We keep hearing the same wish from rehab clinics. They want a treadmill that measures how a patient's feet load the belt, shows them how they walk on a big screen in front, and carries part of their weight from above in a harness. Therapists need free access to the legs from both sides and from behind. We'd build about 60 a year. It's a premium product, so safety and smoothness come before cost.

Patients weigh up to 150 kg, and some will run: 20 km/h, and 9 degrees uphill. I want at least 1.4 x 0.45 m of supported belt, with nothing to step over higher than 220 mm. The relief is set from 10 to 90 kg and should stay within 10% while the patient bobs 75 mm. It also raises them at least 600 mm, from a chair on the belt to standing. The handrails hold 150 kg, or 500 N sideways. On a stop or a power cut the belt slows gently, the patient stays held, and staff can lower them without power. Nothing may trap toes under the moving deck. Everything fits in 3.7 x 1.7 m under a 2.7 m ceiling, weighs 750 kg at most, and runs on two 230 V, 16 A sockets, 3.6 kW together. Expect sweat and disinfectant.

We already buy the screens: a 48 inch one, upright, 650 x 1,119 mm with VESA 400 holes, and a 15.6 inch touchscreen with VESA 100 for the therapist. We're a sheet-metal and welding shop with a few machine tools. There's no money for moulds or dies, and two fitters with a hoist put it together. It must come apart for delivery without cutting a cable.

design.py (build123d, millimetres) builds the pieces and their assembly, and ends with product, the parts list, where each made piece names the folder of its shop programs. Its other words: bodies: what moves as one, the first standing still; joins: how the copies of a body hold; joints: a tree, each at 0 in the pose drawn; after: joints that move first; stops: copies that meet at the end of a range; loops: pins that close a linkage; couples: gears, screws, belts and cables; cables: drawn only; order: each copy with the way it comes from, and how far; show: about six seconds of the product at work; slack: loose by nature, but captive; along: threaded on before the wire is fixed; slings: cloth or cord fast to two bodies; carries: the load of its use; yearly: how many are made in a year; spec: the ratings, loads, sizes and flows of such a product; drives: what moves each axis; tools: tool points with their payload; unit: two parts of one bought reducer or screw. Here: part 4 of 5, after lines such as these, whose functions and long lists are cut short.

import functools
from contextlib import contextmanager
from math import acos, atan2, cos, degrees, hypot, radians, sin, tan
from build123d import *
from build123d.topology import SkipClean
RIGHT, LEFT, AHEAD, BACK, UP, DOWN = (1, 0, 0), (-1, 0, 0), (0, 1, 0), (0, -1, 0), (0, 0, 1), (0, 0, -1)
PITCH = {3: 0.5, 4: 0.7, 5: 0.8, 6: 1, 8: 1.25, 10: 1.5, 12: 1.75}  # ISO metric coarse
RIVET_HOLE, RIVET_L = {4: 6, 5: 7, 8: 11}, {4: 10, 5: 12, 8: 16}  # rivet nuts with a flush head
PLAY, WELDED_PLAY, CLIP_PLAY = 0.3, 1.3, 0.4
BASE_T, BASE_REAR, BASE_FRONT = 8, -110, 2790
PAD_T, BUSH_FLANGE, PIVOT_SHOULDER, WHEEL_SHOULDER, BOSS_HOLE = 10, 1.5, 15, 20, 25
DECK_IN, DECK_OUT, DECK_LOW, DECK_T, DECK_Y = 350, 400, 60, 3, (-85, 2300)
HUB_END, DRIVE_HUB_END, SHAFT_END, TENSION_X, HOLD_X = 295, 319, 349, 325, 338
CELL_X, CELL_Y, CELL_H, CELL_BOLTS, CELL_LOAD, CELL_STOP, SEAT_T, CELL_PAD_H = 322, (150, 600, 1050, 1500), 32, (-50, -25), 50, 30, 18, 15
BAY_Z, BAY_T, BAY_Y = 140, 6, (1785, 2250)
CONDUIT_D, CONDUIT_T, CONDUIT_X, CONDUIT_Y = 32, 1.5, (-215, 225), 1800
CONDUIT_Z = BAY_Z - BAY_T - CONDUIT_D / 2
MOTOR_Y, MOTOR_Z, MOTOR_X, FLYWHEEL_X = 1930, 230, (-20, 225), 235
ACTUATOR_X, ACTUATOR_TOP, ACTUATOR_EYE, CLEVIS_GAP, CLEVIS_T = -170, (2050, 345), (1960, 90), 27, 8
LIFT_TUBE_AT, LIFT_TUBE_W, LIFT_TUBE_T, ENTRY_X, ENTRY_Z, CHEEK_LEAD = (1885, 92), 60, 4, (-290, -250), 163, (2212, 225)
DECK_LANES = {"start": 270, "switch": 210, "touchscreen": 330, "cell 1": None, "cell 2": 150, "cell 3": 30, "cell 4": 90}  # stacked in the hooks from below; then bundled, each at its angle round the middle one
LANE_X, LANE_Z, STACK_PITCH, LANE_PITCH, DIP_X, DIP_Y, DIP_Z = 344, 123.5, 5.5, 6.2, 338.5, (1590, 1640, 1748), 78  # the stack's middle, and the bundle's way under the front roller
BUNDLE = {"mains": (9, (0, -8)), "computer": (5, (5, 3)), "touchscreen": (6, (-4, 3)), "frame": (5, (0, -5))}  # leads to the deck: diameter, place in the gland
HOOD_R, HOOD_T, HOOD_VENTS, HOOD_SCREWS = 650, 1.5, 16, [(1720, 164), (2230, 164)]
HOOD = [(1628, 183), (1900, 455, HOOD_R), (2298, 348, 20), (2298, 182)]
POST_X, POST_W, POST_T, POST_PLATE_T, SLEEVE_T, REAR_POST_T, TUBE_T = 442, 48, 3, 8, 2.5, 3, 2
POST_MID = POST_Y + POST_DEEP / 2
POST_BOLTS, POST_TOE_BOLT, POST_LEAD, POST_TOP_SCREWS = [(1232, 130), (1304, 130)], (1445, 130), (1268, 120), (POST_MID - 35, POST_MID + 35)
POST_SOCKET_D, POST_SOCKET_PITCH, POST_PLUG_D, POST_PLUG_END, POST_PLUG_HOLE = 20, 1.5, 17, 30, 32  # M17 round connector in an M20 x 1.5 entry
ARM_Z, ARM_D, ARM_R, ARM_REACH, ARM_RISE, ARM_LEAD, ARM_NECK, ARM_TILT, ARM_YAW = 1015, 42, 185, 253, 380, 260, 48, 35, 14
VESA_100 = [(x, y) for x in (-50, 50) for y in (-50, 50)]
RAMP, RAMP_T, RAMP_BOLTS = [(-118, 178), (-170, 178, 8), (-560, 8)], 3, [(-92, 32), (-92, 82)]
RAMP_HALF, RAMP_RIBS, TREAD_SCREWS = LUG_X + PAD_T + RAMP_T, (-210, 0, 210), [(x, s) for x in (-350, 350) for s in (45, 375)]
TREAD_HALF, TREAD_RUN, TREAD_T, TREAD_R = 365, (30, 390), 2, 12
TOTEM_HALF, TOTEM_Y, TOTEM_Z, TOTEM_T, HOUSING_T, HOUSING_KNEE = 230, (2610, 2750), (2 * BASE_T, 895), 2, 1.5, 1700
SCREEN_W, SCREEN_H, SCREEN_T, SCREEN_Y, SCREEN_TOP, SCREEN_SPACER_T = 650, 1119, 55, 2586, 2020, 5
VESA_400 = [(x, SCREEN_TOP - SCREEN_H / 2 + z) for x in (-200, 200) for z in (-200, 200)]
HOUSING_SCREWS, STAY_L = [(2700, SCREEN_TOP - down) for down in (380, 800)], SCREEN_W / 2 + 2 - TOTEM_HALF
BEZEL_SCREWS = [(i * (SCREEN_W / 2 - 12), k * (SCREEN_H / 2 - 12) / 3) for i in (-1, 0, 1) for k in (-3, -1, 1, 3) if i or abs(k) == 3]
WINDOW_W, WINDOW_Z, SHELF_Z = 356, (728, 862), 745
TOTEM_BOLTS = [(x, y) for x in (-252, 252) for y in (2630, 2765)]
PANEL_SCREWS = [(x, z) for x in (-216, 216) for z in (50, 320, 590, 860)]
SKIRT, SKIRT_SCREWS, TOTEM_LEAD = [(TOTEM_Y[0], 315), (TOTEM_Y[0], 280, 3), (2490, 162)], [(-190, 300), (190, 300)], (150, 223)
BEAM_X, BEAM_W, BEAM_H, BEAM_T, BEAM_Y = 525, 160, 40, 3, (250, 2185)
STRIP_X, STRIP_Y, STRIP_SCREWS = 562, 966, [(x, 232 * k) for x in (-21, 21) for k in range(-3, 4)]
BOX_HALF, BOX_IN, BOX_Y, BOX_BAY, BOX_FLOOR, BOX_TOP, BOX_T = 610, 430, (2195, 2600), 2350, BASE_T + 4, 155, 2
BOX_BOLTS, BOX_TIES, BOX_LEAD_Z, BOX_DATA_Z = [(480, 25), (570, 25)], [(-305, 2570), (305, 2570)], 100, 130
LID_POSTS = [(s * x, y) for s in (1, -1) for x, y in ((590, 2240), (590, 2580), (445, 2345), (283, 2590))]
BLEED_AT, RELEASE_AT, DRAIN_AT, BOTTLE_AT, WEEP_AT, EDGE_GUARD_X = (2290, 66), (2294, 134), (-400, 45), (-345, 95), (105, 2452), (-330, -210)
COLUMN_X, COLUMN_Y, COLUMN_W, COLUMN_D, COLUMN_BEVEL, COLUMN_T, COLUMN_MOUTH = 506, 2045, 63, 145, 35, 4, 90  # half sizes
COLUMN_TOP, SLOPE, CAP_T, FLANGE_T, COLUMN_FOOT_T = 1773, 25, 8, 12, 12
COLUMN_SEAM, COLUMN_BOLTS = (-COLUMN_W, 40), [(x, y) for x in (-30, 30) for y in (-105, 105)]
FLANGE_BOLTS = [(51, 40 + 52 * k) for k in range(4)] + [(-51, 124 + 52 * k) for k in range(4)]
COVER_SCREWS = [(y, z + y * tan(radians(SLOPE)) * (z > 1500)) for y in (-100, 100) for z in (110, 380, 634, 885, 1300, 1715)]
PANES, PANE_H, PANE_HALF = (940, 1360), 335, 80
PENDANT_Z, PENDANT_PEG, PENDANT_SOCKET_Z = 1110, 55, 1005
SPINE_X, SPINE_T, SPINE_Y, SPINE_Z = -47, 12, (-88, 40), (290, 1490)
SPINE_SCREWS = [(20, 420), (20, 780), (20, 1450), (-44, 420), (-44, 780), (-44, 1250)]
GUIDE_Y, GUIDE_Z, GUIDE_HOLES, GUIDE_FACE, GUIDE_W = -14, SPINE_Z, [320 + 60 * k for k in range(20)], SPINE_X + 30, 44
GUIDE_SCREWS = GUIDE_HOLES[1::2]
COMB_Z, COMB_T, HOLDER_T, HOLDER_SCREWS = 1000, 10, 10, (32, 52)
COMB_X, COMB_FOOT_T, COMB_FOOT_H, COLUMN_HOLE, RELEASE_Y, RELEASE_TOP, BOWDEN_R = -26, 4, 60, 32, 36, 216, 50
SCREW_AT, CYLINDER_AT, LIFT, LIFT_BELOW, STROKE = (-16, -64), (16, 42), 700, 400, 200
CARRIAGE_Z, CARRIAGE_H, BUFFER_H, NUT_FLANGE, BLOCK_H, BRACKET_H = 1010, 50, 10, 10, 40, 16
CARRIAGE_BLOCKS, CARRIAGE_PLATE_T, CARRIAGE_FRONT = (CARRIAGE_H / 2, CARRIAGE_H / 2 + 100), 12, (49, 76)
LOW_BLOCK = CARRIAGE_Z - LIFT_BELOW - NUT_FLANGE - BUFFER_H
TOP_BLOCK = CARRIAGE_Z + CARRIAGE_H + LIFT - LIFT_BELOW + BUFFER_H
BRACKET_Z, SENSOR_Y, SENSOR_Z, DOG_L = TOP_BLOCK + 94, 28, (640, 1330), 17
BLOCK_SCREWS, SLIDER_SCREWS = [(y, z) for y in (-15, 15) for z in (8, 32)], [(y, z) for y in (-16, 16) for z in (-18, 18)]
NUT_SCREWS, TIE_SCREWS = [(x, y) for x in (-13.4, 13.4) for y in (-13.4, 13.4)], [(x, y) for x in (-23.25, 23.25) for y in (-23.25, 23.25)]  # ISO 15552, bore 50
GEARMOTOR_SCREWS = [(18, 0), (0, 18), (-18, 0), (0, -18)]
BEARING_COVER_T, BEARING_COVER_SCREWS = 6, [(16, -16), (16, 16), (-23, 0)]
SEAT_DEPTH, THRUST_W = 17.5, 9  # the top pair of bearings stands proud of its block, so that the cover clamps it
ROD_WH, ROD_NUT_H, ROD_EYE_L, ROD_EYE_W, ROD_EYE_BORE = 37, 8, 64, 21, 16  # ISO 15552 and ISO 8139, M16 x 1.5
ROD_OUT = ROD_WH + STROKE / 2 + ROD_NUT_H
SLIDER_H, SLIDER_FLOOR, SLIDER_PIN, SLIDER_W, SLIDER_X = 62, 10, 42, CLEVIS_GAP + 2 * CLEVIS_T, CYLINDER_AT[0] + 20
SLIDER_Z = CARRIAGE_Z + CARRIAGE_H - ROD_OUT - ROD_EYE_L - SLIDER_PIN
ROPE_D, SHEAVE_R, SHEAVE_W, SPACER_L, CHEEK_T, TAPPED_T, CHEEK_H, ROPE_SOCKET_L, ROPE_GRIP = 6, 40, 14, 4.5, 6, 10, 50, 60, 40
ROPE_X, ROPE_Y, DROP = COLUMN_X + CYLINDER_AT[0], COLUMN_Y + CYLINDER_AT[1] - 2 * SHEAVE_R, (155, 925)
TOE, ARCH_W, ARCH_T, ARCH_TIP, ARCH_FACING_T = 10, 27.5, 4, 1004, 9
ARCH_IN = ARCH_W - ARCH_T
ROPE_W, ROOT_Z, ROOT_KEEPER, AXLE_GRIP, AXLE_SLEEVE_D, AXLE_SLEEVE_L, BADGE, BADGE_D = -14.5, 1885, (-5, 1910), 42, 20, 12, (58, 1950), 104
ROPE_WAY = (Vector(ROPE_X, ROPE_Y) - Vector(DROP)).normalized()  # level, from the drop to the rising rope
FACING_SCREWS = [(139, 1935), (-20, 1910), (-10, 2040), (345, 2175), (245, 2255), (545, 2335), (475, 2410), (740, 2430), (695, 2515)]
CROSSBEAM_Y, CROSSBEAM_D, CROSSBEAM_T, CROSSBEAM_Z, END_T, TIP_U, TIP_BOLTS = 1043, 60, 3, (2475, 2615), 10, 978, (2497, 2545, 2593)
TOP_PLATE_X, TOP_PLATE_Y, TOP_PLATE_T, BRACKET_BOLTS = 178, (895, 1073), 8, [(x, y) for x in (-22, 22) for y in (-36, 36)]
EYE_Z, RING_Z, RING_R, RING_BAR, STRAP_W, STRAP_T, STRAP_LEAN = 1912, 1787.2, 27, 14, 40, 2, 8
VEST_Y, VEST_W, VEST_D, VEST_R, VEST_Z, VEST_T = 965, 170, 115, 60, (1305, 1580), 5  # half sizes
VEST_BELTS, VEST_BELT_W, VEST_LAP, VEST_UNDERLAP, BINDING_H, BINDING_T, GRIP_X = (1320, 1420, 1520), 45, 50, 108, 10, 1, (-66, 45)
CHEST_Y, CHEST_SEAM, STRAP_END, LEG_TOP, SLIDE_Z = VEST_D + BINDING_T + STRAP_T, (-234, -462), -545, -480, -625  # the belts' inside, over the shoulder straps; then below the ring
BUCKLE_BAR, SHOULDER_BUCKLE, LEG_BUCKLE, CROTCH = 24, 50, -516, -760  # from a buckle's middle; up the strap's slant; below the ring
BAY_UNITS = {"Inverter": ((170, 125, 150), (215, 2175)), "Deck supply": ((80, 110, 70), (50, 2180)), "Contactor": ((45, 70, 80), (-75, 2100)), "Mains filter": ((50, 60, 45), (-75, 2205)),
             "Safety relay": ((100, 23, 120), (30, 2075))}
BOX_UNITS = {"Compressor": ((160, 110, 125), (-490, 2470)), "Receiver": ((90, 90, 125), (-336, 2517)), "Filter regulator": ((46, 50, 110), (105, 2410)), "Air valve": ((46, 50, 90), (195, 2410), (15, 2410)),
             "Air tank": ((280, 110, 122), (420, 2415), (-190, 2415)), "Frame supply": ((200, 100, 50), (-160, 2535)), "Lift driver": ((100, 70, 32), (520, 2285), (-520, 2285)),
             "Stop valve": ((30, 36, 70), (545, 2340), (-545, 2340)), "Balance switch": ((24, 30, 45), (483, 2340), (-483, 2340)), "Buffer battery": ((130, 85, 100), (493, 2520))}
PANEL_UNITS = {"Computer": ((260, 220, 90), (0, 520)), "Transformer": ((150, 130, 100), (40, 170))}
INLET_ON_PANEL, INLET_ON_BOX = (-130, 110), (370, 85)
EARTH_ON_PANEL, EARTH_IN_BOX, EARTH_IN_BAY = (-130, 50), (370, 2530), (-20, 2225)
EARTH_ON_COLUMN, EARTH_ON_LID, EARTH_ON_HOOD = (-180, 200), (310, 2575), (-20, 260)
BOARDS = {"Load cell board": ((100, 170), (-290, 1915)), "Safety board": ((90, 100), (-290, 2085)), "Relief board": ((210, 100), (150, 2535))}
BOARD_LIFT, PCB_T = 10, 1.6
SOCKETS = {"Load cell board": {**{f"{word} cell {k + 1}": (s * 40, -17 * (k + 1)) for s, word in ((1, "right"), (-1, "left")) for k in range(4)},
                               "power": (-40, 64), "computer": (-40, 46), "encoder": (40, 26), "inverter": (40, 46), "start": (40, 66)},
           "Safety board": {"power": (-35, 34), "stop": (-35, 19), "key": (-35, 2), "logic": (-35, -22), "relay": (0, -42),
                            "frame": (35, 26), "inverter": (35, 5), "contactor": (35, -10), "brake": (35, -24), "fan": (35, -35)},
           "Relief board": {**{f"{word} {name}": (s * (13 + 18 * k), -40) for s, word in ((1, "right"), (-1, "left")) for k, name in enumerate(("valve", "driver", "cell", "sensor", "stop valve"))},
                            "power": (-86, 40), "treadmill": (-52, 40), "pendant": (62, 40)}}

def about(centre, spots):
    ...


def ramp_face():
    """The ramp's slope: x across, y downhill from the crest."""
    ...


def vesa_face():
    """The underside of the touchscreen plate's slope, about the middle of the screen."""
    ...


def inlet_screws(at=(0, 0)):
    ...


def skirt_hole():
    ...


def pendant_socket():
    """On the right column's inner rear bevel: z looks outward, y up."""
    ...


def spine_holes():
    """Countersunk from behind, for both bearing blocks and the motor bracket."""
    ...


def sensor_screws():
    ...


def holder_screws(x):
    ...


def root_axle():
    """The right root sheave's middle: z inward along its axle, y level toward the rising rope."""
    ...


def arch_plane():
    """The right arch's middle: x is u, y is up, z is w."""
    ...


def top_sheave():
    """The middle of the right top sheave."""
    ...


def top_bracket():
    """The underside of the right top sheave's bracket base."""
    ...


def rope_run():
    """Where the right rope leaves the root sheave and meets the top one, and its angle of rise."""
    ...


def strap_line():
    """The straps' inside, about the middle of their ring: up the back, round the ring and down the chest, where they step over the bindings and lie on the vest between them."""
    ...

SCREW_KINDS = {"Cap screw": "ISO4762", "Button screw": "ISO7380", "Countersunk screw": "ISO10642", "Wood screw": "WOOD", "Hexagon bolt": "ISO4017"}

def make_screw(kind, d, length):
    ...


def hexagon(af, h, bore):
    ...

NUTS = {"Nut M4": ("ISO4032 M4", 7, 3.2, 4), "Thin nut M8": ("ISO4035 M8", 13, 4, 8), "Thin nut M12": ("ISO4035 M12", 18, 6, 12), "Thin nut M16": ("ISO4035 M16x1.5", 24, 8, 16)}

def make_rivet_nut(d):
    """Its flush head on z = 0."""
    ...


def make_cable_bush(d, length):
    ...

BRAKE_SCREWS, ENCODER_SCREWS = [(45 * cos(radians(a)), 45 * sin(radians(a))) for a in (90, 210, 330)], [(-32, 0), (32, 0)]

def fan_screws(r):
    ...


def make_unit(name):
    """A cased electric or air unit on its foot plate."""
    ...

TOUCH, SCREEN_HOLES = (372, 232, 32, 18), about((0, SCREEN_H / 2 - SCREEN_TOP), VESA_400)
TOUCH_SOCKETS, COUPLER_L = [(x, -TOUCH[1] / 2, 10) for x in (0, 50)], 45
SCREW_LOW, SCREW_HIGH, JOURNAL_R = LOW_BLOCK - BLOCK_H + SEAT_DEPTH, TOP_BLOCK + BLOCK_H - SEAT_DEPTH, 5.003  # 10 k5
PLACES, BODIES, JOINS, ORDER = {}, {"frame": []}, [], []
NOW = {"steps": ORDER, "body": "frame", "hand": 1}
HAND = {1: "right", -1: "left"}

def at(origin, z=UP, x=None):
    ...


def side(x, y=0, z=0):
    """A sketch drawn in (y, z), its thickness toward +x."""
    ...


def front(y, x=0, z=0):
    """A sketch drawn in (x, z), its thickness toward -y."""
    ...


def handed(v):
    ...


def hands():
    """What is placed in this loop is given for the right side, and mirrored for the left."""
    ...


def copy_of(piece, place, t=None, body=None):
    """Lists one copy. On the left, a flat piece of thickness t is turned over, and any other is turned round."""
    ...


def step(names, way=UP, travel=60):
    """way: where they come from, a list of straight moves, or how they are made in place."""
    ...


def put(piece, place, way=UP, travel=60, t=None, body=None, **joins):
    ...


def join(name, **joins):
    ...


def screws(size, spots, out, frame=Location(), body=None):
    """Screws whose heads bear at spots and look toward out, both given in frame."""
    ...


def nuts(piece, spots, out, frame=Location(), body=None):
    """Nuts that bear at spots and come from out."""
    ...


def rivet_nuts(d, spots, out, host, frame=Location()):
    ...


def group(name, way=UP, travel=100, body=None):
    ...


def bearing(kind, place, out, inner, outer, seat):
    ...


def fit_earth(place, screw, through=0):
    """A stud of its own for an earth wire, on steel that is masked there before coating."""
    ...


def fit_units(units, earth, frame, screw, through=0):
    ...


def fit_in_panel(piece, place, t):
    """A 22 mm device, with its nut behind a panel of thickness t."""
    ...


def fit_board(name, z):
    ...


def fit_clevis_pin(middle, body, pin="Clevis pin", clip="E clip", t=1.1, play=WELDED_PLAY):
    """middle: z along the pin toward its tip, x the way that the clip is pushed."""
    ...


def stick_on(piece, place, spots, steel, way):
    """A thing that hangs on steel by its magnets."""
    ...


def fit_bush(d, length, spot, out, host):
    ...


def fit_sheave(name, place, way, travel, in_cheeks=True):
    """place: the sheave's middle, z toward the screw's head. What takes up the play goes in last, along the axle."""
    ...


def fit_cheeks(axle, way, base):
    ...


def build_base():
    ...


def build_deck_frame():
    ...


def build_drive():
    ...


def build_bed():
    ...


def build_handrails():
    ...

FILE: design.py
def build_ramp():
    with group("ramp", BACK, 150):
        ramp = put("Ramp", Pos())
        for s in hands():
            put("Ramp cheek", side(RAMP_HALF - RAMP_T), RIGHT, t=RAMP_T, weld=ramp)
        for x in RAMP_RIBS:
            put("Ramp rib", side(x - RAMP_T / 2), DOWN, weld=ramp)
        rivet_nuts(4, TREAD_SCREWS, UP, ramp, ramp_face().location)
        put("Tread", ramp_face().location, ramp_face().z_dir)
        screws("Button screw M4x10", [(*spot, TREAD_T) for spot in TREAD_SCREWS], UP, ramp_face().location)
    for s in hands():
        screws("Cap screw M8x12", [(RAMP_HALF, *spot) for spot in RAMP_BOLTS], RIGHT)


def build_cassette(column):
    (sx, sy), (cx, cy), top = SCREW_AT, CYLINDER_AT, CARRIAGE_Z + CARRIAGE_H
    spindle, piston = column * Pos(sx, sy), column * Pos(cx, cy, top)
    turn = Rot(0, 0, 180 * (NOW["hand"] < 0))  # for pieces that are alike ahead and behind, but not left and right
    put("Spine {}", column * Pos(SPINE_X))
    rail = column * Pos(SPINE_X, GUIDE_Y) * turn
    blocks = [(SLIDER_Z + CARRIAGE_H / 2, "{} slider"), *[(CARRIAGE_Z + z, "{} carriage") for z in CARRIAGE_BLOCKS]]
    _, lower, _, upper = step([copy_of("Guide rail", rail), *[copy_of("Guide block", rail * Pos(0, 0, z), body=body) for z, body in blocks]], RIGHT)
    screws("Cap screw M5x20", [(SPINE_X + 9, GUIDE_Y, z) for z in GUIDE_SCREWS], RIGHT, column)
    NOW["steps"][-1]["aside"] = {upper: [0, 0, 20], lower: [0, 0, -20]}
    step([copy_of("End switch", column * Pos(SPINE_X, SENSOR_Y, z) * turn) for z in SENSOR_Z], RIGHT)
    screws("Countersunk screw M4x20", [(SPINE_X + 12, *spot) for spot in sensor_screws()], RIGHT, column)
    put("Carriage plate", column * side(GUIDE_FACE, GUIDE_Y, CARRIAGE_Z), RIGHT, body="{} carriage")
    screws("Cap screw M5x18", [(GUIDE_FACE + CARRIAGE_PLATE_T, GUIDE_Y + y, CARRIAGE_Z + CARRIAGE_BLOCKS[1] + z) for y, z in SLIDER_SCREWS], RIGHT, column, "{} carriage")
    with group("{} spindle", RIGHT, 120):
        screw, _ = step([copy_of("Ball screw", spindle, body="{} spindle"), copy_of("Ball nut", spindle * Pos(0, 0, CARRIAGE_Z), body="{} carriage")])
        put("Carriage {}", column * Pos(0, 0, CARRIAGE_Z), UP, 460, body="{} carriage")
        put("Switch dog", column * at((GUIDE_FACE, SENSOR_Y, CARRIAGE_Z + CARRIAGE_H / 2), LEFT), LEFT, 12, body="{} carriage")
        screws("Cap screw M5x20", [(*spot, CARRIAGE_Z - NUT_FLANGE) for spot in NUT_SCREWS], DOWN, spindle, "{} carriage")
        floor = BLOCK_H - SEAT_DEPTH
        for out, z, kind, seats in ((DOWN, LOW_BLOCK, "Small", (floor,)), (UP, TOP_BLOCK, "Thrust", (floor, floor + THRUST_W))):
            end = spindle * at((0, 0, z), out, RIGHT) * turn
            buffer = put("Buffer", end * Pos(0, 0, -BUFFER_H), out, 100)
            holder = put("Bearing block", end, out, 90, glue=buffer)
            for seat in seats:
                join(bearing(kind, end * Pos(0, 0, seat), out, "{} spindle", None, holder), press=screw)
        on_pair = spindle * Pos(0, 0, SCREW_HIGH + 2 * THRUST_W)
        put("Bearing cover", on_pair * turn)
        screws("Button screw M4x14", [(*spot, BEARING_COVER_T) for spot in BEARING_COVER_SCREWS], UP, on_pair)
        put("Spacer", on_pair, body="{} spindle")
        put("Lock nut", on_pair * Pos(0, 0, SPACER_L), body="{} spindle")
        coupling = put("Coupling", spindle * Pos(0, 0, SCREW_HIGH + 36), body="{} spindle", clamp=screw)
    screws("Cap screw M5x25", [(GUIDE_FACE + CARRIAGE_PLATE_T + 6, GUIDE_Y + y, CARRIAGE_Z + CARRIAGE_BLOCKS[0] + z) for y, z in SLIDER_SCREWS], RIGHT, column, "{} carriage")
    with group("{} lift motor"):
        seat = spindle * Pos(0, 0, BRACKET_Z + BRACKET_H)
        put("Motor bracket", spindle * Pos(0, 0, BRACKET_Z) * turn)
        join(step([copy_of("Lift motor", seat), copy_of("Lift motor shaft", seat, body="{} spindle")])[1], clamp=coupling)
        screws("Cap screw M4x20", [(*spot, -BRACKET_H) for spot in GEARMOTOR_SCREWS], DOWN, seat)
    screws("Countersunk screw M6x20", [(SPINE_X - SPINE_T, *spot) for spot in spine_holes()], LEFT, column)
    step([copy_of("Air cylinder", piston, body="{} carriage"), copy_of("Piston rod", piston, body="{} piston")], UP, 200)
    screws("Cap screw M8x60", [(*spot, -CARRIAGE_H) for spot in TIE_SCREWS], DOWN, piston, "{} carriage")
    nuts("Thin nut M16", [(0, 0, ROD_NUT_H - ROD_OUT)], DOWN, piston, "{} piston")
    put("Rod eye", piston * Pos(0, 0, -ROD_OUT), DOWN, 30, body="{} piston")
    under = column * Pos(cx, cy, SLIDER_Z)
    with group("{} slider", RIGHT, 120, "{} slider"):
        put("Slider {}", column * Pos(0, 0, SLIDER_Z))
        put("Rope cell", under, DOWN, 30)
        step([copy_of("Cap screw M10x25", under * Pos(0, 0, SLIDER_FLOOR))], UP, 70)
        put("Rope socket", under * Pos(0, 0, -76), DOWN, 30)
    screws("Cap screw M5x18", [(GUIDE_FACE + 12, GUIDE_Y + y, SLIDER_Z + CARRIAGE_H / 2 + z) for y, z in SLIDER_SCREWS], RIGHT, column, "{} slider")
    fit_clevis_pin(under * at((0, 0, SLIDER_PIN), BACK, UP), "{} slider", "Slider pin", "Slider clip", 1.3, CLIP_PLAY)


def fit_holders(column):
    """They reach behind the column's lip, so they follow the cassette."""
    for name, x, z, path in (("Carriage", CARRIAGE_FRONT[0], CARRIAGE_Z, [(0, 0, -30), (0, -40, 0), (100, 0, 0)]), ("Slider", SLIDER_X, SLIDER_Z, [(10, 0, 0), (0, -10, 0), (100, 0, 0)])):
        put(f"{name} holder", column * Pos(0, 0, z), path, t=HOLDER_T, body="{} " + name.lower())
        screws("Button screw M4x14", holder_screws(x + 6), RIGHT, column * Pos(0, 0, z), "{} " + name.lower())


def build_relief_frame():
    with group("air box", UP, 200):
        floor = put("Box floor", Pos(0, 0, BASE_T))
        face = put("Box front", front(BOX_Y[1]), weld=floor)
        rear = put("Box rear", Pos(), weld=floor)
        sides = {s: put("Box side {}", Pos(), weld=floor) for s in hands()}
        for spot in LID_POSTS:
            put("Lid post", Pos(*spot, BOX_FLOOR), UP, 150, weld=floor)
        put("Box gland", front(BOX_BAY, 0, BOX_DATA_Z), BACK, 10, press=rear)
        for s in hands():
            fit_bush(36, 4, (COLUMN_X, BOX_Y[0] + BOX_T, BOX_LEAD_Z), AHEAD, sides[s])
            put("Rubber foot", Pos(BOX_HALF - 40, BOX_Y[1] - 40, BASE_T), DOWN, 10, glue=floor)
    screws("Cap screw M8x12", [(*spot, BOX_FLOOR) for spot in BOX_TIES], UP)
    column, arch = Pos(COLUMN_X, COLUMN_Y), arch_plane().location
    slope = column * at((0, -COLUMN_D, COLUMN_TOP), SLOPE_WAY, RIGHT)
    outward, root = -arch_plane().z_dir, root_axle()
    for s in hands():
        with group("{} upright", RIGHT, 250):
            foot = put("Column foot", column * Pos(0, 0, BEAM_H), t=COLUMN_FOOT_T)
            axle = column * side(CYLINDER_AT[0], CYLINDER_AT[1] - SHEAVE_R, BEAM_H + COLUMN_FOOT_T + CHEEK_H)
            fit_cheeks(axle, UP, foot)
            shell = put("Column {}", column, UP, 150, weld=foot)
            nose = put("Column front {}", column, AHEAD, 100, weld=[foot, shell])
            put("Column cap", slope, t=CAP_T, weld=[shell, nose])
            fit_bush(COLUMN_HOLE, 6, (COLUMN_X, COLUMN_Y + COLUMN_D, BOX_LEAD_Z), AHEAD, nose)
            if s > 0:
                fit_in_panel("Pendant socket", column * pendant_socket().location, COLUMN_T)
                screws("Cap screw M5x6", [(0, -COLUMN_D, PENDANT_Z + PENDANT_PEG)], BACK, column)
            put("Cable comb", column * Pos(0, 0, COMB_Z), [(0, -60, 0), (130, 0, 0)], t=COMB_T, glue=nose)
            fit_sheave("foot sheave", axle, [(0, 0, 100), (120, 0, 0)], 0)
            with group("{} cassette", RIGHT, 160):
                build_cassette(column)
            screws("Button screw M6x16", [(-COLUMN_W, *spot) for spot in SPINE_SCREWS], LEFT, column)
            fit_holders(column)
            with group("{} floor beam", DOWN):
                beam = put("Floor beam {}", at((BEAM_X, 0, BEAM_H / 2), AHEAD, RIGHT))
                for _, y in COLUMN_BOLTS[:2]:
                    put("Bolt bar", Pos(BEAM_X, COLUMN_Y + y, BEAM_H - BEAM_T - 10), AHEAD, 300, t=10, weld=beam)
                put("Beam cap", front(BEAM_Y[0], BEAM_X), BACK, weld=beam)
                put("Beam end", front(BOX_Y[0], BEAM_X), AHEAD, weld=beam)
                rivet_nuts(4, [(*spot, BEAM_H) for spot in about((STRIP_X, STRIP_Y), STRIP_SCREWS)], UP, beam)
                put("Floor strip", Pos(STRIP_X, STRIP_Y, BEAM_H))
                screws("Button screw M4x10", [(*spot, BEAM_H + 2) for spot in about((STRIP_X, STRIP_Y), STRIP_SCREWS)], UP)
            step([copy_of("Cap screw M12x25", column * at((*spot, BEAM_H - BEAM_T - 10), DOWN)) for spot in COLUMN_BOLTS], DOWN, 60)
        screws("Cap screw M8x12", [(x, BOX_Y[0] + BOX_T, z) for x, z in BOX_BOLTS], AHEAD)
        with group("{} arch", SLOPE_WAY):
            outer = put("Arch outer plate", arch * Pos(0, 0, -ARCH_W), t=ARCH_T)
            put("Axle boss", root.location * Pos(0, 0, -SHEAVE_W / 2) * Rot(0, 180, 0), root.z_dir, 20, weld=outer)
            put("Keeper pin", arch * Pos(*ROOT_KEEPER, -ARCH_IN), -outward, 20, weld=outer)
            strips = [put(name, arch, -outward, t=0, weld=outer) for name in ("Arch top strip", "Arch low strip {}")]
            inner = put("Arch inner plate", arch * Pos(0, 0, ARCH_IN), -outward, t=ARCH_T, weld=strips)
            put("Axle sleeve", root.location * Pos(0, 0, AXLE_GRIP - PLAY - AXLE_SLEEVE_L), root.z_dir, 20, weld=inner)
            put("Arch flange", slope * Pos(0, 0, CAP_T), -SLOPE_WAY, t=FLANGE_T, weld=[outer, inner])
            fit_sheave("root sheave", root.location, [root.z_dir * 3, ROPE_WAY * 12 + Vector(DOWN) * 16, arch_plane().x_dir * -72 + Vector(DOWN) * 96], 0, in_cheeks=False)
        screws("Cap screw M8x20", [(*spot, CAP_T + FLANGE_T) for spot in FLANGE_BOLTS], UP, slope)
    with group("crossbeam", UP, 200):
        beam = put("Crossbeam", side(0, CROSSBEAM_Y, sum(CROSSBEAM_Z) / 2))
        axle = at(top_sheave(), -root.z_dir, -ROPE_WAY)
        for s in hands():
            put("Crossbeam end", arch * Pos(0, 0, -ARCH_IN), RIGHT, t=END_T, weld=beam)
            put("Pulley plate", Pos(TOP_PLATE_X, 0, CROSSBEAM_Z[1]), t=TOP_PLATE_T, weld=beam)
        for s in hands():
            with group("{} top bracket", DOWN, 160):
                fit_cheeks(axle, DOWN, put("Bracket base", top_bracket().location))
                fit_sheave("top sheave", axle, DOWN, 100)
            screws("Cap screw M8x16", BRACKET_BOLTS, DOWN, top_bracket().location)
    for s in hands():
        screws("Cap screw M10x16", [(TIP_U, z, -ARCH_W) for z in TIP_BOLTS], DOWN, arch)
        put("Arch facing", arch * Pos(0, 0, -ARCH_W - ARCH_FACING_T), outward, 30, t=ARCH_FACING_T)
        screws("Button screw M4x14", [(*spot, -ARCH_W - ARCH_FACING_T) for spot in FACING_SCREWS], DOWN, arch)
        put("Badge", arch * Pos(*BADGE, -ARCH_W - 2), outward, 30, glue=f"Arch outer plate-{1 + (s < 0)}")
        with group("{} cover", RIGHT):
            cover = put("Column cover", column * side(COLUMN_W), t=2)
            for z in PANES:
                put("Column pane", column * side(COLUMN_W - 3, 0, z), LEFT, t=3, glue=cover)
        screws("Button screw M4x6", [(COLUMN_W + 2, *spot) for spot in COVER_SCREWS], RIGHT, column)
    stick_on("Pendant", front(COLUMN_Y - COLUMN_D, COLUMN_X, PENDANT_Z), [(0, 0)], "Column right-1", BACK)
    fit_in_panel("Drain bottle", at((BOTTLE_AT[0], BOX_Y[1], BOTTLE_AT[1]), AHEAD, LEFT), BOX_T)
    fit_units(BOX_UNITS, EARTH_IN_BOX, Pos(0, 0, BOX_FLOOR), "Washer screw M4x6")
    fit_board("Relief board", BOX_FLOOR)
    fit_inlet(at((INLET_ON_BOX[0], BOX_Y[1], INLET_ON_BOX[1]), AHEAD, LEFT), face)
    for s in hands():
        fit_in_panel("Bleed valve", at((BOX_HALF, *BLEED_AT), RIGHT), BOX_T)
    fit_in_panel("Bleed valve", at((DRAIN_AT[0], BOX_Y[1], DRAIN_AT[1]), AHEAD), BOX_T)  # the receiver's drain
    fit_in_panel("Release handle", side(BOX_HALF, *RELEASE_AT), BOX_T)
    with group("box lid"):
        lid = put("Box lid", Pos(0, 0, BOX_TOP))
        fit_earth(at((*EARTH_ON_LID, BOX_TOP), DOWN), "Button screw M4x10", BOX_T)
        put("Edge guard", side(EDGE_GUARD_X[0], BOX_BAY, BOX_TOP + BOX_T), UP, 20, glue=lid)
    screws("Button screw M5x10", [(*spot, BOX_TOP + BOX_T) for spot in LID_POSTS], UP)


def fit_inlet(place, host):
    rivet_nuts(4, inlet_screws(), UP, host, place)
    put("Mains inlet", place, AHEAD)
    screws("Button screw M4x12", [(*spot, 3) for spot in inlet_screws()], UP, place)


def build_screen_column():
    y0, y1 = TOTEM_Y
    with group("screen column", AHEAD, 250):
        foot = put("Screen column foot", Pos(0, 0, BASE_T))
        shell = put("Screen column", Pos(), weld=foot)
        put("Camera shelf", Pos(0, y0 + TOTEM_T, SHELF_Z - 3), UP, 200, weld=shell)
        housing = put("Screen housing", Pos(), weld=shell)
        for x, z in VESA_400:
            put("Screen spacer", front(y1 - HOUSING_T, x, z), BACK, 170, weld=housing)
        for s in hands():
            rib = put("Housing rib", side(TOTEM_HALF - TOTEM_T), RIGHT, 110, t=TOTEM_T, weld=housing)
            for spot in HOUSING_SCREWS:
                put("Housing stay", side(TOTEM_HALF, *spot), RIGHT, 110, weld=rib)
            put("Housing side", side(SCREEN_W / 2 + 2), RIGHT, t=HOUSING_T, weld=housing)
            screws("Button screw M4x8", [(SCREEN_W / 2 + 2 + HOUSING_T, *spot) for spot in HOUSING_SCREWS], RIGHT)
        put("Camera bezel", front(y0), BACK, glue=shell)
        put("Screen column gland", front(y0, *TOTEM_LEAD), BACK, 10, press=shell)
        rivet_nuts(4, [(x, y0, z) for x, z in SKIRT_SCREWS], BACK, shell)
        rivet_nuts(4, [(x, y1, z) for x, z in PANEL_SCREWS], AHEAD, shell)
        fit_earth(at((EARTH_ON_COLUMN[0], y0 + TOTEM_T, EARTH_ON_COLUMN[1]), AHEAD), "Button screw M4x10", TOTEM_T)
        put("Camera", Pos(0, y0 + TOTEM_T + 42, SHELF_Z), AHEAD, 150)
        screws("Cap screw M6x10", [(0, y0 + TOTEM_T + 42, SHELF_Z - 3)], DOWN)
        back = front(SCREEN_Y + SCREEN_T, 0, SCREEN_TOP - SCREEN_H / 2)
        step([copy_of(name, back) for name in ("Screen", "Screen panel")], BACK, 80)
        screws("Button screw M4x8", [(*spot, SCREEN_T) for spot in BEZEL_SCREWS], UP, back)
        screws("Cap screw M8x120", [(x, y1, z) for x, z in VESA_400], AHEAD)
        with group("back panel", AHEAD, 130):
            panel = put("Back panel", front(y1 + 3))
            fit_units(PANEL_UNITS, EARTH_ON_PANEL, front(y1), "Button screw M4x10", through=3)
            fit_inlet(at((INLET_ON_PANEL[0], y1 + 3, INLET_ON_PANEL[1]), AHEAD, LEFT), panel)
        screws("Button screw M4x12", [(x, y1 + 3, z) for x, z in PANEL_SCREWS], AHEAD)
    screws("Cap screw M8x16", [(*spot, 2 * BASE_T) for spot in TOTEM_BOLTS], UP)
    skirt, (spot, way) = put("Skirt", Pos(), UP, 200), skirt_hole()
    fit_bush(50, 4, spot + way * TOTEM_T, way, skirt)
    screws("Button screw M4x10", [(x, y0 - TOTEM_T, z) for x, z in SKIRT_SCREWS], BACK)


def fit_buckle(buckle, tongue, place):
    """The webbing is then wound round the bar of each half."""
    return step([copy_of(buckle, place), copy_of(tongue, place)], Plane(place).z_dir, 30)


def build_harness():
    """The vest hangs on both rings and is limp."""
    line, lean = strap_line(), Pos(*DROP, RING_Z) * Rot(0, STRAP_LEAN, 0)
    hooks, gates, hang = {}, [], Pos(*DROP, EYE_Z - 5.3)
    for s in hands():
        hooks[s], gate = step([copy_of("Snap hook", hang, body="{} hook"), copy_of("Hook gate", hang * Pos(0, 23, -76), body="{} hook")], DOWN)
        put("Rope eye", Pos(*DROP, EYE_Z), "tied", body="{} hook", linked=hooks[s])
        gates.append(gate)
    with group("harness", [(0, 0, 29), (0, 60, 0)], body="harness"):
        vest = put("Vest", Pos(0, VEST_Y, VEST_Z[0]))
        for z in (VEST_Z[0], VEST_Z[1] - BINDING_H):
            put("Vest binding", Pos(0, VEST_Y, z), "wound", sew=vest)
        belts = []
        for z in VEST_BELTS:
            fast, adjuster = fit_buckle("Belt buckle", "Belt tongue", at((0, VEST_Y + CHEST_Y, z + VEST_BELT_W / 2), AHEAD, UP))
            belts.append(put("Vest belt", Pos(0, VEST_Y, z), "threaded", sew=vest, linked=fast, tie=adjuster))
            put("Grip strip", front(VEST_Y - VEST_D - STRAP_T, 0, z + VEST_BELT_W / 2), BACK, 20, sew=belts[-1])
        for s in hands():
            chest = lean * on_strap(line[3], line[2], 85)
            put("Harness ring", lean, body="{} hook", linked=hooks[s])
            high = fit_buckle("Buckle", "Buckle tongue", lean * on_strap(line[1], line[2], SHOULDER_BUCKLE) * Rot(0, 0, 180))
            low = fit_buckle("Buckle", "Buckle tongue", lean * front(line[0][0], 0, LEG_BUCKLE))
            put("Back strap", lean, "threaded", sew=belts, tie=[high[0], low[0]])
            strap = put("Shoulder strap" if s > 0 else "Shoulder strap left", lean, "threaded", sew=vest, tie=high[1])
            put("Shoulder pad", chest * Pos(0, 0, -VEST_T), -Plane(chest).z_dir, 30, sew=strap)
            slide = put("Strap slide", lean * front(line[0][0], 0, SLIDE_Z), BACK, 30)
            leg = put("Leg strap", lean, "threaded", sew=strap, clamp=slide, tie=low[1])
            put("Leg pad", lean, "threaded", sew=leg)
    ORDER[-1]["aside"] = {gate: [0, 0, 24] for gate in gates}


def on_strap(a, b, along):
    way = (Vector(0, *b[:2]) - Vector(0, *a[:2])).normalized()
    return at(Vector(0, *a[:2]) + way * along, Vector(0, -way.Z, way.Y) * (1 if way.Y > 0 else -1), RIGHT)


SHEAVES = []
SLOPE_WAY = Vector(0, -sin(radians(SLOPE)), cos(radians(SLOPE)))
ACTUATOR_WAY = (Vector(0, *ACTUATOR_TOP) - Vector(0, *ACTUATOR_EYE)).normalized()
ARM_ROOT = Vector(POST_X + POST_W / 2 + 6, POST_MID, ARM_Z)
ARM_TOP = Pos(ARM_ROOT + Vector(ARM_REACH, 0, ARM_RISE)) * Rot(0, 0, -ARM_YAW)
TOUCH_AT = ARM_TOP * vesa_face().location
COUPLER_WAY = Vector(0, cos(radians(35)), sin(radians(35)))
COUPLER_AT = Plane(ARM_ROOT + Vector(ARM_REACH, -45, ARM_LEAD) - COUPLER_WAY * (COUPLER_L + 20), z_dir=COUPLER_WAY)

# Weldments are coated before their rivet nuts and grommets go in. Screws in what turns or shakes are set with threadlocker, which no join names
build_base()
NOW["body"] = "deck"
build_deck_frame()
build_drive()
build_bed()
build_handrails()
NOW["body"] = "frame"
build_ramp()
build_relief_frame()
build_screen_column()
build_harness()


def screw_size(piece):
    kind, _, size = piece.rpartition(" ")
    return (kind, *map(int, size.lstrip("M").split("x"))) if kind in SCREW_KINDS else None


def copies(piece):
    if screw_size(piece):
        shape = make_screw(*screw_size(piece))
    elif piece in NUTS:
        shape = hexagon(*NUTS[piece][1:])
    elif piece.startswith("Rivet nut"):
        shape = make_rivet_nut(int(piece[-1]))
    elif piece.startswith("Cable bush"):
        shape = make_cable_bush(*map(int, piece.split()[-1].split("x")))
    elif piece in BAY_UNITS | BOX_UNITS | PANEL_UNITS:
        shape = make_unit(piece)
    else:
        shape = globals()["make_" + piece.lower().replace(" ", "_")]()
    return [place * shape for place in PLACES[piece]]


# ---------------------------------------------------------------- what each piece is

GREY, SILVER, DARK, ZINC, STEEL, ALU, WOOD = "#63666a paint", "#8f9295 paint", "#3c3e41 paint", "zinc steel", "stainless steel", "aluminium", "cherry"
MADE = {
    ("mild steel S235", DARK): "Track, Rear bar, Middle bar, Base plate, Pivot lug, Side tube right, Side tube left, Front tube, Cross tube, Tube cap, Tension plate, Pivot boss, Rear post pad, Front post pad, Cell seat, "
                               "Rear roller guide, Front roller seat, Bay floor, Conduit, Jack lug, Actuator cheek, Guard pad, Rail bar, Screen column, Screen column foot, Camera shelf, Back panel, Screen housing, Housing side, Housing rib, Housing stay, Screen spacer",
    ("structural steel S355", DARK): "Lift arm, Lift tube, Lift lug, Rear guard",
    ("structural steel S355", GREY): "Floor beam right, Floor beam left",  # a sudden fall on one rope brings 260 MPa or more
    ("mild steel S235", GREY): "Ramp, Ramp cheek, Ramp rib, Post outer plate, Arm backing, Post inner plate, Post rear strip, Post front strip, Post head, Post sleeve, Post foot, Keyboard cradle, Touchscreen arm, Arm flange, Touchscreen plate, "
                               "Bolt bar, Beam cap, Beam end, Box floor, Box lid, Box side right, Box side left, Box front, Box rear, Lid post, Column right, Column left, Column front right, Column front left, Column foot, Column cap, Column cover",
    ("mild steel S235", "#505153 paint"): "Hood, Hood cheek",
    ("stainless steel 304", "#505153 paint"): "Drip tray, Drain tube",
    ("mild steel S235", SILVER): "Skirt, Arch outer plate, Arch inner plate, Arch top strip, Arch low strip right, Arch low strip left, Arch flange, Crossbeam, Axle boss, Axle sleeve, Keeper pin, Crossbeam end, Pulley plate, Bracket base, Sheave cheek, Tapped cheek",
    ("mild steel S235", ZINC): "Roller tube, Roller hub, Drive hub",
    ("steel C45", "blackened steel"): "Front shaft, Rear shaft, Flywheel, Lift wheel",
    ("alloy steel 42CrMo4", "blackened steel"): "Clevis pin, Slider pin",
    ("stainless steel 304", STEEL): "Hood band, Hood lip, Rear post, Rear post plate, Rear post cheek, Rear post plug, Switch plate, Blanking disc, Camera bezel, Floor strip, Badge, Spacer, Long spacer, Sheave bush, Sheave collar",
    ("aluminium 6061-T6", ALU): "Spine right, Spine left, Bearing block, Motor bracket, Carriage right, Carriage left, Carriage plate, Slider right, Slider left, Sheave, Root sheave",
    ("aluminium 5052-H32", ALU): "Foot rail, Tread, Post knee",

    ("PA12", "dark grey plastic"): "Switch box, Belt pan, Belt guard, Flywheel guard, Lead hook, Cable comb, Carriage holder, Slider holder",
    ("acrylic", "#27343a plastic"): "Column pane",
    ("rubber", "black rubber"): "Buffer",
    ("MDF", "#5a3424 paint"): "Running board",
    ("phenolic laminate", "#2a2220 plastic"): "Board facing",
    ("beech", WOOD): "Handrail right, Handrail left, Upper post facing, Lower post facing",
    ("plywood", WOOD): "Arch facing",
    ("fabric", "#1d1d20 fabric"): "Vest, Vest belt, Back strap, Shoulder strap, Shoulder strap left, Leg strap, Leg pad",
    ("fabric", "#111113 fabric"): "Grip strip",
    ("fabric", "#1f2f86 fabric"): "Shoulder pad, Vest binding",
    ("FR4", "green plastic"): "Load cell board, Safety board, Relief board",
    ("mild steel S235", "blackened steel"): "Bearing cover",
}


def thread(d, start, way, length, male=False, pitch=None):
    return {"male": male, "d": d, "pitch": pitch or PITCH[d], "from": list(Vector(*start)), "to": list(Vector(*start) + Vector(*way) * length)}


def bought(name, material, finish, grams=None, threads=(), **more):
    return {"bought": name, "material": material, "finish": finish, **({"grams": grams} if grams else {}), **({"threads": list(threads)} if threads else {}), **more}


BLACK = "black plastic"
BELT_MOTOR, ACTUATOR, SCREEN, TOUCHSCREEN = "treadmill induction motor 230 V 2 kW 2900 rpm, on a slotted foot, with thermal cut-out", "self-locking screw actuator 230 V 150 W, 8 kN, stroke 150, static load 15 kN, with potentiometer and end switches", "48 inch screen 230 V 90 W", "15.6 inch touchscreen 12 V 15 W"
GUIDE, BALL_SCREW, LIFT_MOTOR, CYLINDER = "linear guide, size 20, rail and three blocks", "ball screw 16 x 5 with nut and machined ends", "geared servo motor 24 V 100 W, 5:1, with encoder, and brake with hand release", "low-friction air cylinder ISO 15552 50 x 200 with end cushions, position sensor and silencer"
HOOK = "screw-gate snap hook 100 mm, 22 kN"
THRUST = "angular contact ball bearing 7200 B, 10 x 30 x 9, sealed, of a pair matched back to back"
BUCKLE, BELT_BUCKLE = [f"quick-release buckle with adjuster for {width} mm webbing, 9 kN" for width in (STRAP_W, VEST_BELT_W)]
SWITCH_THREAD = [thread(22, (0, 0, -1), DOWN, 15, True, 1)]
BOUGHT = {
    "Pivot bolt": bought("shoulder screw ISO 7379 16 x 15 M12", "steel", "blackened steel", threads=[thread(12, (0, 0, -PIVOT_SHOULDER), DOWN, 18, True)]),
    "Wheel bolt": bought("shoulder screw ISO 7379 16 x 20 M12", "steel", "blackened steel", threads=[thread(12, (0, 0, -WHEEL_SHOULDER), DOWN, 18, True)]),
    "Pivot bush": bought("flanged bronze bush 16 x 20", "bronze", "bronze"),
    "Wheel bush": bought("wrapped bronze bush 16 x 18 x 15", "bronze", "bronze"),
    **{name: {"bought": size} for name, (size, *_) in NUTS.items()},
    **{f"Rivet nut M{d}": bought(f"knurled rivet nut M{d}, flush head", "steel", ZINC, threads=[thread(d, (0, 0, 0), DOWN, length)]) for d, length in RIVET_L.items()},
    "E clip": {"bought": "DIN6799 9"}, "Slider clip": {"bought": "DIN6799 12"},
    "Magnet": {"bought": "MAGNET 20x3"},
    "Circlip": bought("circlip DIN 471 25", "spring steel", "blackened steel", flexible=True),
    "Washer screw M4x6": bought("cap screw M4 x 6 with captive washer, ISO 10644", "steel", ZINC, threads=[thread(4, (0, 0, 0), DOWN, 5.2, True)]),
    "Earth lug": bought("ring terminal M4 with serrated washer", "brass", ZINC),
    "Keeper sleeve": bought("spacer sleeve 6.2 x 10 x 35", "steel", ZINC),
    "Tube plug": bought("rubber plug for a 48 mm tube", "rubber", "black rubber"),
    "Tie mount": bought("self-adhesive tie mount 16 x 16 with its cable tie", "PA6", BLACK, 2),
    **{name: bought(f"slit rubber grommet {name.split()[-1]}", "rubber", "black rubber") for name in PLACES if name.startswith("Cable bush")},
    **{name: bought(f"split rubber cable gland {size}, gripping {leads}", "rubber", "black rubber")
       for name, size, leads in (("Mains gland", 20, "9"), ("Signal gland", 20, "5, 5 and 6"), ("Screen column gland", 36, "5, 6 and 9"), ("Box gland", 16, "5"))},
    "Washer M8": {"bought": "ISO7089 M8"},
    "End washer": bought("shaft end washer 8.4 x 30 x 3", "steel", ZINC),
    "Motor key": bought("parallel key DIN 6885 8 x 7 x 50", "steel", "steel"),
    "Lock nut": bought("shaft nut M10 x 1 with locking screw", "steel", "blackened steel", threads=[thread(10, (0, 0, 0), UP, 9, pitch=1)]),
    "Switch nut": bought("switch nut M22 x 1", "PA6", BLACK, threads=[thread(22, (0, 0, 0), UP, 5, pitch=1)]),
    "Board spacer": bought("hexagon spacer M3 x 10, male and female", "brass", "brass", threads=[thread(3, (0, 0, 0), DOWN, 4, True), thread(3, (0, 0, BOARD_LIFT), DOWN, 7)]),
    "Roller bearing inner": {"bought": "BEARING 6205"}, "Roller bearing outer": {"bought": "BEARING 6205"},
    "Small bearing inner": {"bought": "BEARING 6200"}, "Small bearing outer": {"bought": "BEARING 6200"},
    "Sheave bearing inner": {"bought": "BEARING 6204"}, "Sheave bearing outer": {"bought": "BEARING 6204"},
    "Thrust bearing inner": bought(THRUST, "steel", "steel", 8), "Thrust bearing outer": bought(THRUST, "steel", "steel", 22),  # each bears the thrust one way
    "Edge guard": bought("self-adhesive rubber angle 40 x 12", "rubber", "black rubber"),
    "Rubber foot": {"bought": "FOOT 30x8"},
    "Walking belt": bought("endless treadmill belt 540 x 3700, PVC on polyester", "rubber", "#47474b rubber", 5500),
    "Ribbed belt": bought("ribbed belt 8 PJ", "rubber", "black rubber", 60),
    "Load cell": bought("shear-beam load cell 250 kg", "steel", STEEL, 850, [thread(10, (0, CELL_LOAD, CELL_H), DOWN, CELL_H - 3)]),
    "Cell pad": bought("bonded rubber bush 32 x 15 with a steel sleeve", "rubber", "black rubber", 30),
    "Belt motor": bought(BELT_MOTOR, "aluminium", "#2f5f8f paint", 14100, [thread(5, (*spot, MOTOR_X[0]), UP, 12) for spot in BRAKE_SCREWS] + [thread(4, spot, -way, 10) for spot, way in fan_screws(78)]),
    "Motor fan": bought("forced cooling fan 24 V 12 W with cowl, for the belt motor", "aluminium", "#2f5f8f paint", 1300),
    "Belt motor rotor": bought(BELT_MOTOR, "steel", "steel", 1900, [thread(8, (0, 0, DRIVE_HUB_END - 2), DOWN, 20)]),
    "Belt brake": bought("spring-applied brake 24 V 25 W, 8 N m", "steel", "blackened steel", 1500, [thread(4, (*spot, 0), UP, 10) for spot in ENCODER_SCREWS]),
    "Belt encoder": bought("hollow-shaft encoder 24 V 1 W, 1024 lines", "aluminium", BLACK, 200),
    "Incline actuator": bought(ACTUATOR, "aluminium", ALU, 3400), "Incline rod": bought(ACTUATOR, "steel", ZINC, 600),
    "Inverter": bought("inverter 230 V 2.2 kW with safe torque off, brake resistor and incline output", "plastic", "#24409a plastic", 2200),
    "Deck supply": bought("power supply 230 V to 24 V 100 W, buffered for 4 s", "aluminium", ALU, 700),
    "Safety relay": bought("two-channel safety relay 24 V 4 W with monitored reset, and force-guided contacts: instant, and delayed 3 s", "plastic", "#d9a514 plastic", 250),
    "Contactor": bought("contactor 25 A with mirror contact, coil 24 V", "plastic", "light grey plastic", 350),
    "Mains filter": bought("mains filter 230 V 16 A", "steel", ZINC, 250),
    "Compressor": bought("oil-free compressor 230 V 200 W, 7 bar, with pressure switch", "aluminium", ALU, 3500),
    "Receiver": bought("air receiver 0.6 l, 10 bar, with safety valve", "steel", "#24409a paint", 700),
    "Air tank": bought("air tank 2 l, 10 bar", "steel", "#24409a paint", 1900),
    "Filter regulator": bought("filter regulator G1/4 with automatic drain", "aluminium", "light grey plastic", 300),
    "Air valve": bought("proportional pressure valve 24 V 3 W, 0 to 6 bar, G1/4, which holds its pressure without power", "aluminium", BLACK, 350),
    "Stop valve": bought("solenoid valve 24 V 3 W, G1/4, tight both ways without power", "aluminium", BLACK, 200),
    "Balance switch": bought("differential pressure switch 24 V 1 A, 10 bar, shut within 0.2 bar either way", "aluminium", "light grey plastic", 90),
    "Bleed valve": bought("push-button air valve 22 mm, two ways, with throttles", "aluminium", "#c8202a plastic", 50, SWITCH_THREAD),
    "Release handle": bought("turn-and-pull T handle 22 mm with spring return, for two Bowden cables", "aluminium", "#c8202a plastic", 120, SWITCH_THREAD),
    "Drain bottle": bought("vented condensate bottle 0.15 l on a 22 mm bulkhead with two hose ports", "plastic", "light grey plastic", 70, SWITCH_THREAD),
    "Buffer battery": bought("LiFePO4 buffer battery 24 V 6 Ah, 25 A, with charger, protection and thermistor", "plastic", BLACK, 1900),
    "Frame supply": bought("power supply 230 V to 24 V 350 W", "aluminium", ALU, 900),
    "Lift driver": bought("servo driver 24 V 10 A with fuse, safe torque off, brake output, and break contacts that lay its 3 ohm brake resistor across the motor", "aluminium", BLACK, 250),
    "Computer": bought("computer 230 V 150 W", "steel", BLACK, 3800),
    "Transformer": bought("isolating transformer 230 V 400 VA", "steel", "dark grey plastic", 5500),
    "Mains inlet": bought("mains inlet 230 V 16 A with breaker", "plastic", BLACK, 90),
    "Screen": bought(SCREEN, "plastic", BLACK, 11000, [thread(8, (*spot, 0), UP, 14) for spot in SCREEN_HOLES] + [thread(4, (*spot, SCREEN_T), DOWN, 10) for spot in BEZEL_SCREWS]),
    "Screen panel": bought(SCREEN, "glass", "#8fa4d6 plastic", 3000),
    "Touchscreen": bought(TOUCHSCREEN, "plastic", BLACK, 1900, [thread(4, (*spot, 0), UP, 14) for spot in VESA_100]), "Touch panel": bought(TOUCHSCREEN, "glass", "#aab0c0 plastic", 300),
    "Touchscreen plug": bought("keyed round plug 12 mm", "plastic", "#c8202a plastic", 8),
    "Lead coupler": bought("keyed cable coupler 13 mm, both halves", "plastic", BLACK, 15),
    "Post socket": bought("keyed round socket M17, 17 poles, screw-in", "brass", ZINC, 35, [thread(POST_SOCKET_D, (0, 0, 0), DOWN, PAD_T, True, POST_SOCKET_PITCH), thread(POST_PLUG_D, (0, 0, 14), DOWN, 10, True, 1)]),
    "Post plug": bought("keyed round plug M17, 17 poles, with coupling nut", "brass", ZINC, 35, [thread(POST_PLUG_D, (0, 0, 5), UP, 9, pitch=1)]),
    "Camera": bought("colour and depth camera 12 V 15 W, 30 Hz", "plastic", BLACK, 970, [thread(6, (0, 0, 0), UP, 10)]),
    "Keyboard": bought("wireless keyboard", "plastic", "dark grey plastic", 390),
    "Pendant": bought("up and down hand control 24 V", "plastic", BLACK, 180),
    "Pendant socket": bought("keyed panel socket 22 mm, with the pendant's plug", "plastic", BLACK, 30, SWITCH_THREAD),
    "Stop button": bought("latching emergency stop 22 mm in one body, two break contacts, 24 V", "plastic", "#c8202a plastic", 70, SWITCH_THREAD),
    "Key switch": bought("magnetic safety switch 22 mm, two contacts, 24 V", "steel", BLACK, 50, SWITCH_THREAD),
    "Safety key": bought("magnetic safety key", "aluminium", "#c8202a plastic", 30),
    "Lanyard clip": bought("clothing clip", "plastic", "#c8202a plastic", 6),
    "Start button": bought("lit push button 19 mm, 24 V, with trim ring", "stainless steel", STEEL, 40),
    "Guide rail": bought(GUIDE, "steel", "steel", 2650), "Guide block": bought(GUIDE, "steel", "steel", 300, [thread(5, (30, *spot), LEFT, 8) for spot in SLIDER_SCREWS]),
    "Ball screw": bought(BALL_SCREW, "steel", "steel", 1300, [thread(10, (0, 0, SCREW_HIGH + 32), DOWN, 12, True, 1)]), "Ball nut": bought(BALL_SCREW, "steel", "steel", 190),
    "Coupling": bought("clamp coupling 8 x 8, 25 x 30", "aluminium", ALU, 35),
    "Lift motor": bought(LIFT_MOTOR, "steel", BLACK, 1600, [thread(4, (*spot, 0), UP, 10) for spot in GEARMOTOR_SCREWS]), "Lift motor shaft": bought(LIFT_MOTOR, "steel", "steel", 30),
    "Air cylinder": bought(CYLINDER, "aluminium", ALU, 1700, [thread(8, (*spot, 0), UP, 16) for spot in TIE_SCREWS]),
    "Piston rod": bought(CYLINDER, "steel", "chrome", 850, [thread(16, (0, 0, ROD_NUT_H - ROD_OUT), DOWN, 32, True, 1.5)]),
    "Rod eye": bought("spherical rod eye ISO 8139 M16 x 1.5, bore 16", "steel", ZINC, 210, [thread(16, (0, 0, 0), DOWN, 28, pitch=1.5)]),
    "Rope cell": bought("S-beam load cell 300 kg", "steel", STEEL, 500, [thread(10, (0, 0, 0), DOWN, 18), thread(10, (0, 0, -76), UP, 18)]),
    "Rope socket": bought("screwed cone terminal for 6 mm braided rope, M10 stud, 10 kN", "stainless steel", STEEL, 95, [thread(10, (0, 0, 0), UP, 17, True)]),
    "End switch": bought("inductive end switch 24 V", "plastic", "#d9a514 plastic", 25),
    "Switch dog": bought("hexagon spacer M6 x 17", "steel", ZINC, threads=[thread(6, (0, 0, 0), DOWN, 7, True)]),
    "Rope eye": bought("sewn eye of a 6 mm low-stretch rope, 10 kN", "PA6", BLACK, 15),
    "Snap hook": bought(HOOK, "stainless steel", STEEL, 120), "Hook gate": bought(HOOK, "stainless steel", STEEL, 18),
    "Harness ring": bought("welded D ring 48 x 35 x 6", "stainless steel", STEEL, 40),
    "Buckle": bought(BUCKLE, "aluminium", "black paint", 38), "Buckle tongue": bought(BUCKLE, "aluminium", "black paint", 30),
    "Strap slide": bought("webbing slide 40 mm", "acetal", BLACK, 4),
    "Belt buckle": bought(BELT_BUCKLE, "aluminium", "black paint", 42), "Belt tongue": bought(BELT_BUCKLE, "aluminium", "black paint", 33),
}
PIECES = {name: {"folder": name.lower().replace(" ", "_"), "material": material, "finish": finish} for (material, finish), names in MADE.items() for name in names.split(", ")} | BOUGHT
PIECES |= {name: {"bought": f"{SCREW_KINDS[screw_size(name)[0]]} {name.rpartition(' ')[2]}"} for name in PLACES if screw_size(name)}
for bright in ("Cap screw M8x20", "Button screw M4x8"):
    PIECES[bright]["finish"] = ZINC


# ---------------------------------------------------------------- ropes, cables and hoses

def lead(d, body, *corners, finish="black rubber", radius=None):
    """A cable along corners, each rounded by the radius or by 3.5 diameters. A body's name among them holds for the corners after it."""
    spots = []
    for corner in corners:
        if isinstance(corner, str):
            body = corner
        else:
            spots.append((body.format(HAND[NOW["hand"]]), Vector(*corner)))
    ways = [(b[1] - a[1]).normalized() for a, b in zip(spots, spots[1:])]
    through = [(*spots[0], ways[0])]
    room = [(b[1] - a[1]).length * (0.48 if 0 < k < len(spots) - 2 else 0.96) for k, (a, b) in enumerate(zip(spots, spots[1:]))]
    for (on, here), a, b, before, after in zip(spots[1:], ways, ways[1:], room, room[1:]):
        cut = min(max((radius or 3.5 * d) * tan(radians(a.get_angle(b)) / 2), d), before, after)
        through += [(on, here - a * cut, a), (on, here + b * cut, b)]
    return cable(d, [*through, (*spots[-1], ways[-1])], finish)


def cable(d, through, finish="black rubber"):
    return {"d": d, "finish": finish, "through": [[on.format(HAND[NOW["hand"]]), handed(spot), handed(way)] for on, spot, way in through]}


def coiled_cord(corners, d=3.5, r=4.5, pitch=5, tail=15):
    """A cord that is coiled about the line along corners, but for its ends."""
    path = Wire(FilletPolyline(*corners, radius=28).edges())
    count, through = int(4 * (path.length - 2 * tail) / pitch), []
    for k in range(count + 1):
        along = (tail + k * pitch / 4) / path.length
        way = path % along
        spoke = way.cross(Vector(AHEAD)).normalized().rotate(Axis((0, 0, 0), way), 90 * k)
        through.append(("frame", path @ along + spoke * r, (way.cross(spoke) * r + way * (pitch / radians(360))).normalized()))
    return cable(d, [("frame", path @ 0, path % 0), *through, ("frame", path @ 1, path % 1)])


def round_sheave(centre, a, b, start, end):
    """The rope's points in a sheave's groove, at angles counted from a toward b."""
    a, b = Vector(a), Vector(b)
    return [("frame", Vector(centre) + (a * cos(t) + b * sin(t)) * SHEAVE_R, b * cos(t) - a * sin(t)) for k in range(5) for t in [radians(start + (end - start) * k / 4)]]


def rope():
    leave, meet, rise = rope_run()
    y, low, run = COLUMN_Y + CYLINDER_AT[1], BEAM_H + COLUMN_FOOT_T + CHEEK_H, (meet - leave).normalized()
    end = SLIDER_Z - 76 - ROPE_SOCKET_L + ROPE_GRIP
    through = [("{} slider", (ROPE_X, y, end), DOWN), ("frame", (ROPE_X, y, low + 60), DOWN), *round_sheave((ROPE_X, y - SHEAVE_R, low), AHEAD, DOWN, 0, 180),
               *round_sheave(root_axle().origin, ROPE_WAY, UP, 0, 90 - degrees(rise)), ("frame", leave + run * 60, run), *round_sheave(top_sheave(), ROPE_WAY, UP, 90 - degrees(rise), 180),
               ("{} hook", (*DROP, EYE_Z + 78), DOWN)]
    return cable(ROPE_D, through)


def pose(belt, incline, lift, piston, seconds):
    return {"move": {"belt": belt, "incline": incline, **{f"{word} {joint}": value for word in HAND.values() for joint, value in (("lift", lift), ("piston", piston))}}, "seconds": seconds}


def plug(board, socket, over=40):
    """The corners by which a lead rises from a board's socket."""
    (x, y), = about(BOARDS[board][1], [SOCKETS[board][socket]])
    z = (BOX_FLOOR if board == "Relief board" else BAY_Z) + BOARD_LIFT + PCB_T
    return [(x * NOW["hand"], y, z), (x * NOW["hand"], y, z + over)]


def to_deck(name, lane):
    """Corners on the frame and on the deck, from gland to gland. The lead lies across the air box: 700 long, of which full incline takes 630."""
    (x, z), entry = BUNDLE[name][1], name != "mains"
    (tx, tz), ex, ez = about(TOTEM_LEAD, [(x, z)])[0], ENTRY_X[entry] + x * entry, ENTRY_Z + z * entry
    return [(tx, 2675, tz), (tx, 2505, tz), (tx, lane, ez)], [(ex, lane, ez), (ex, 2215, ez)]


def across_bay(y, z):
    """Through the actuator's cheeks, from left to right."""
    return [(x, CHEEK_LEAD[0] + y, CHEEK_LEAD[1] + z) for x in (-225, -120)]


def in_bundle(middle, aside):
    """The corners of a lead that keeps its place beside a bundle's middle line."""
    middle = [Vector(spot) for spot in middle]
    ways = [(b - a).normalized() for a, b in zip(middle, middle[1:])]
    corners = [middle[0] + aside]
    for corner, a, b in zip(middle[1:], ways, ways[1:] + ways[-1:]):
        corners.append(corner + aside - a * (aside.dot(b) / (1 + a.dot(b))))
        aside -= (a + b) * (aside.dot(b) / (1 + a.dot(b)))
    return corners


def lane_z(name):
    return LANE_Z + STACK_PITCH * (list(DECK_LANES).index(name) - len(DECK_LANES) // 2)


def along_deck(name, y):
    """A lead's corners from y on: forward in the hooks, under the front roller's seat, and inward ahead of the roller. The right side's cross in the conduit. All rise beside the load cell board."""
    start, low, turn = DIP_Y
    across = [(262, turn, DIP_Z), (262, CONDUIT_Y, CONDUIT_Z), (-255, CONDUIT_Y, CONDUIT_Z), (-255, CONDUIT_Y, 205)] if NOW["hand"] > 0 else [(295, turn, DIP_Z), (295, CONDUIT_Y, BAY_Z), (295, CONDUIT_Y, 205)]
    middle, angle = [(LANE_X, y, LANE_Z), (LANE_X, start, LANE_Z), (DIP_X, low, DIP_Z), (DIP_X, turn, DIP_Z), *across], DECK_LANES[name]
    stacked, bundled = Vector(0, 0, lane_z(name) - LANE_Z), Vector() if angle is None else Vector(LANE_PITCH, 0, 0).rotate(Axis.Y, -angle)
    return in_bundle(middle, stacked)[:2] + in_bundle(middle, bundled)[2:]


def at_post_foot(name, pin, turn, x, y):
    """A handrail's lead in two lengths: down a front post to its plug, and from the socket through the side tube into the hooks."""
    (y0, z0), = about(POST_LEAD, [pin])
    face, inward = DECK_OUT + PAD_T, LANE_X - 20 + pin[0]
    return ([(POST_X + x, POST_MID + y, 570), (POST_X + turn, y0 + 18, 175), (POST_X + turn, y0, z0), (face + POST_PLUG_END, y0, z0)],
            [(face - 18, y0, z0), (inward, y0, z0), (inward, y0 + 48, lane_z(name)), *along_deck(name, y0 + 90)])


def earth_leads():
    (px, pz), (bx, by), (dx, dy) = EARTH_ON_PANEL, EARTH_IN_BOX, EARTH_IN_BAY
    (cx, cz), (lx, ly), (hx, hz), wall = EARTH_ON_COLUMN, EARTH_ON_LID, EARTH_ON_HOOD, HOOD[-1][0] - HOOD_T - 2
    earth = functools.partial(lead, 3.5, finish="#a8c021 plastic")
    return [earth("frame", (px, 2715, 88), (px, 2685, 88), (px + 45, 2685, pz), (px + 45, TOTEM_Y[1] - 2, pz), (px + 4, TOTEM_Y[1] - 2, pz)),
            earth("frame", (px - 15.5, 2730, 120), (cx, 2730, 120), (cx, TOTEM_Y[0] + TOTEM_T + 2, 120), (cx, TOTEM_Y[0] + TOTEM_T + 2, cz - 4)),
            earth("frame", (bx, 2562, 70), (bx, by, 70), (bx + 40, by, 70), (bx + 40, by, BOX_FLOOR + 2), (bx + 4, by, BOX_FLOOR + 2)),
            earth("frame", (bx - 15.5, ly, 70), (lx, ly, 70), (lx + 25, ly, 110), (lx + 25, ly, BOX_TOP - 2), (lx + 4, ly, BOX_TOP - 2)),
            earth("deck", (-50, dy - 40, 178), (dx, dy - 40, 178), (dx, dy - 40, BAY_Z + 2), (dx, dy - 4, BAY_Z + 2)),
            earth("deck", (-50, dy + 5, 172), (hx, dy + 5, 172), (hx, dy + 15, 205), (hx, wall, 205), (hx, wall, hz - 4))]
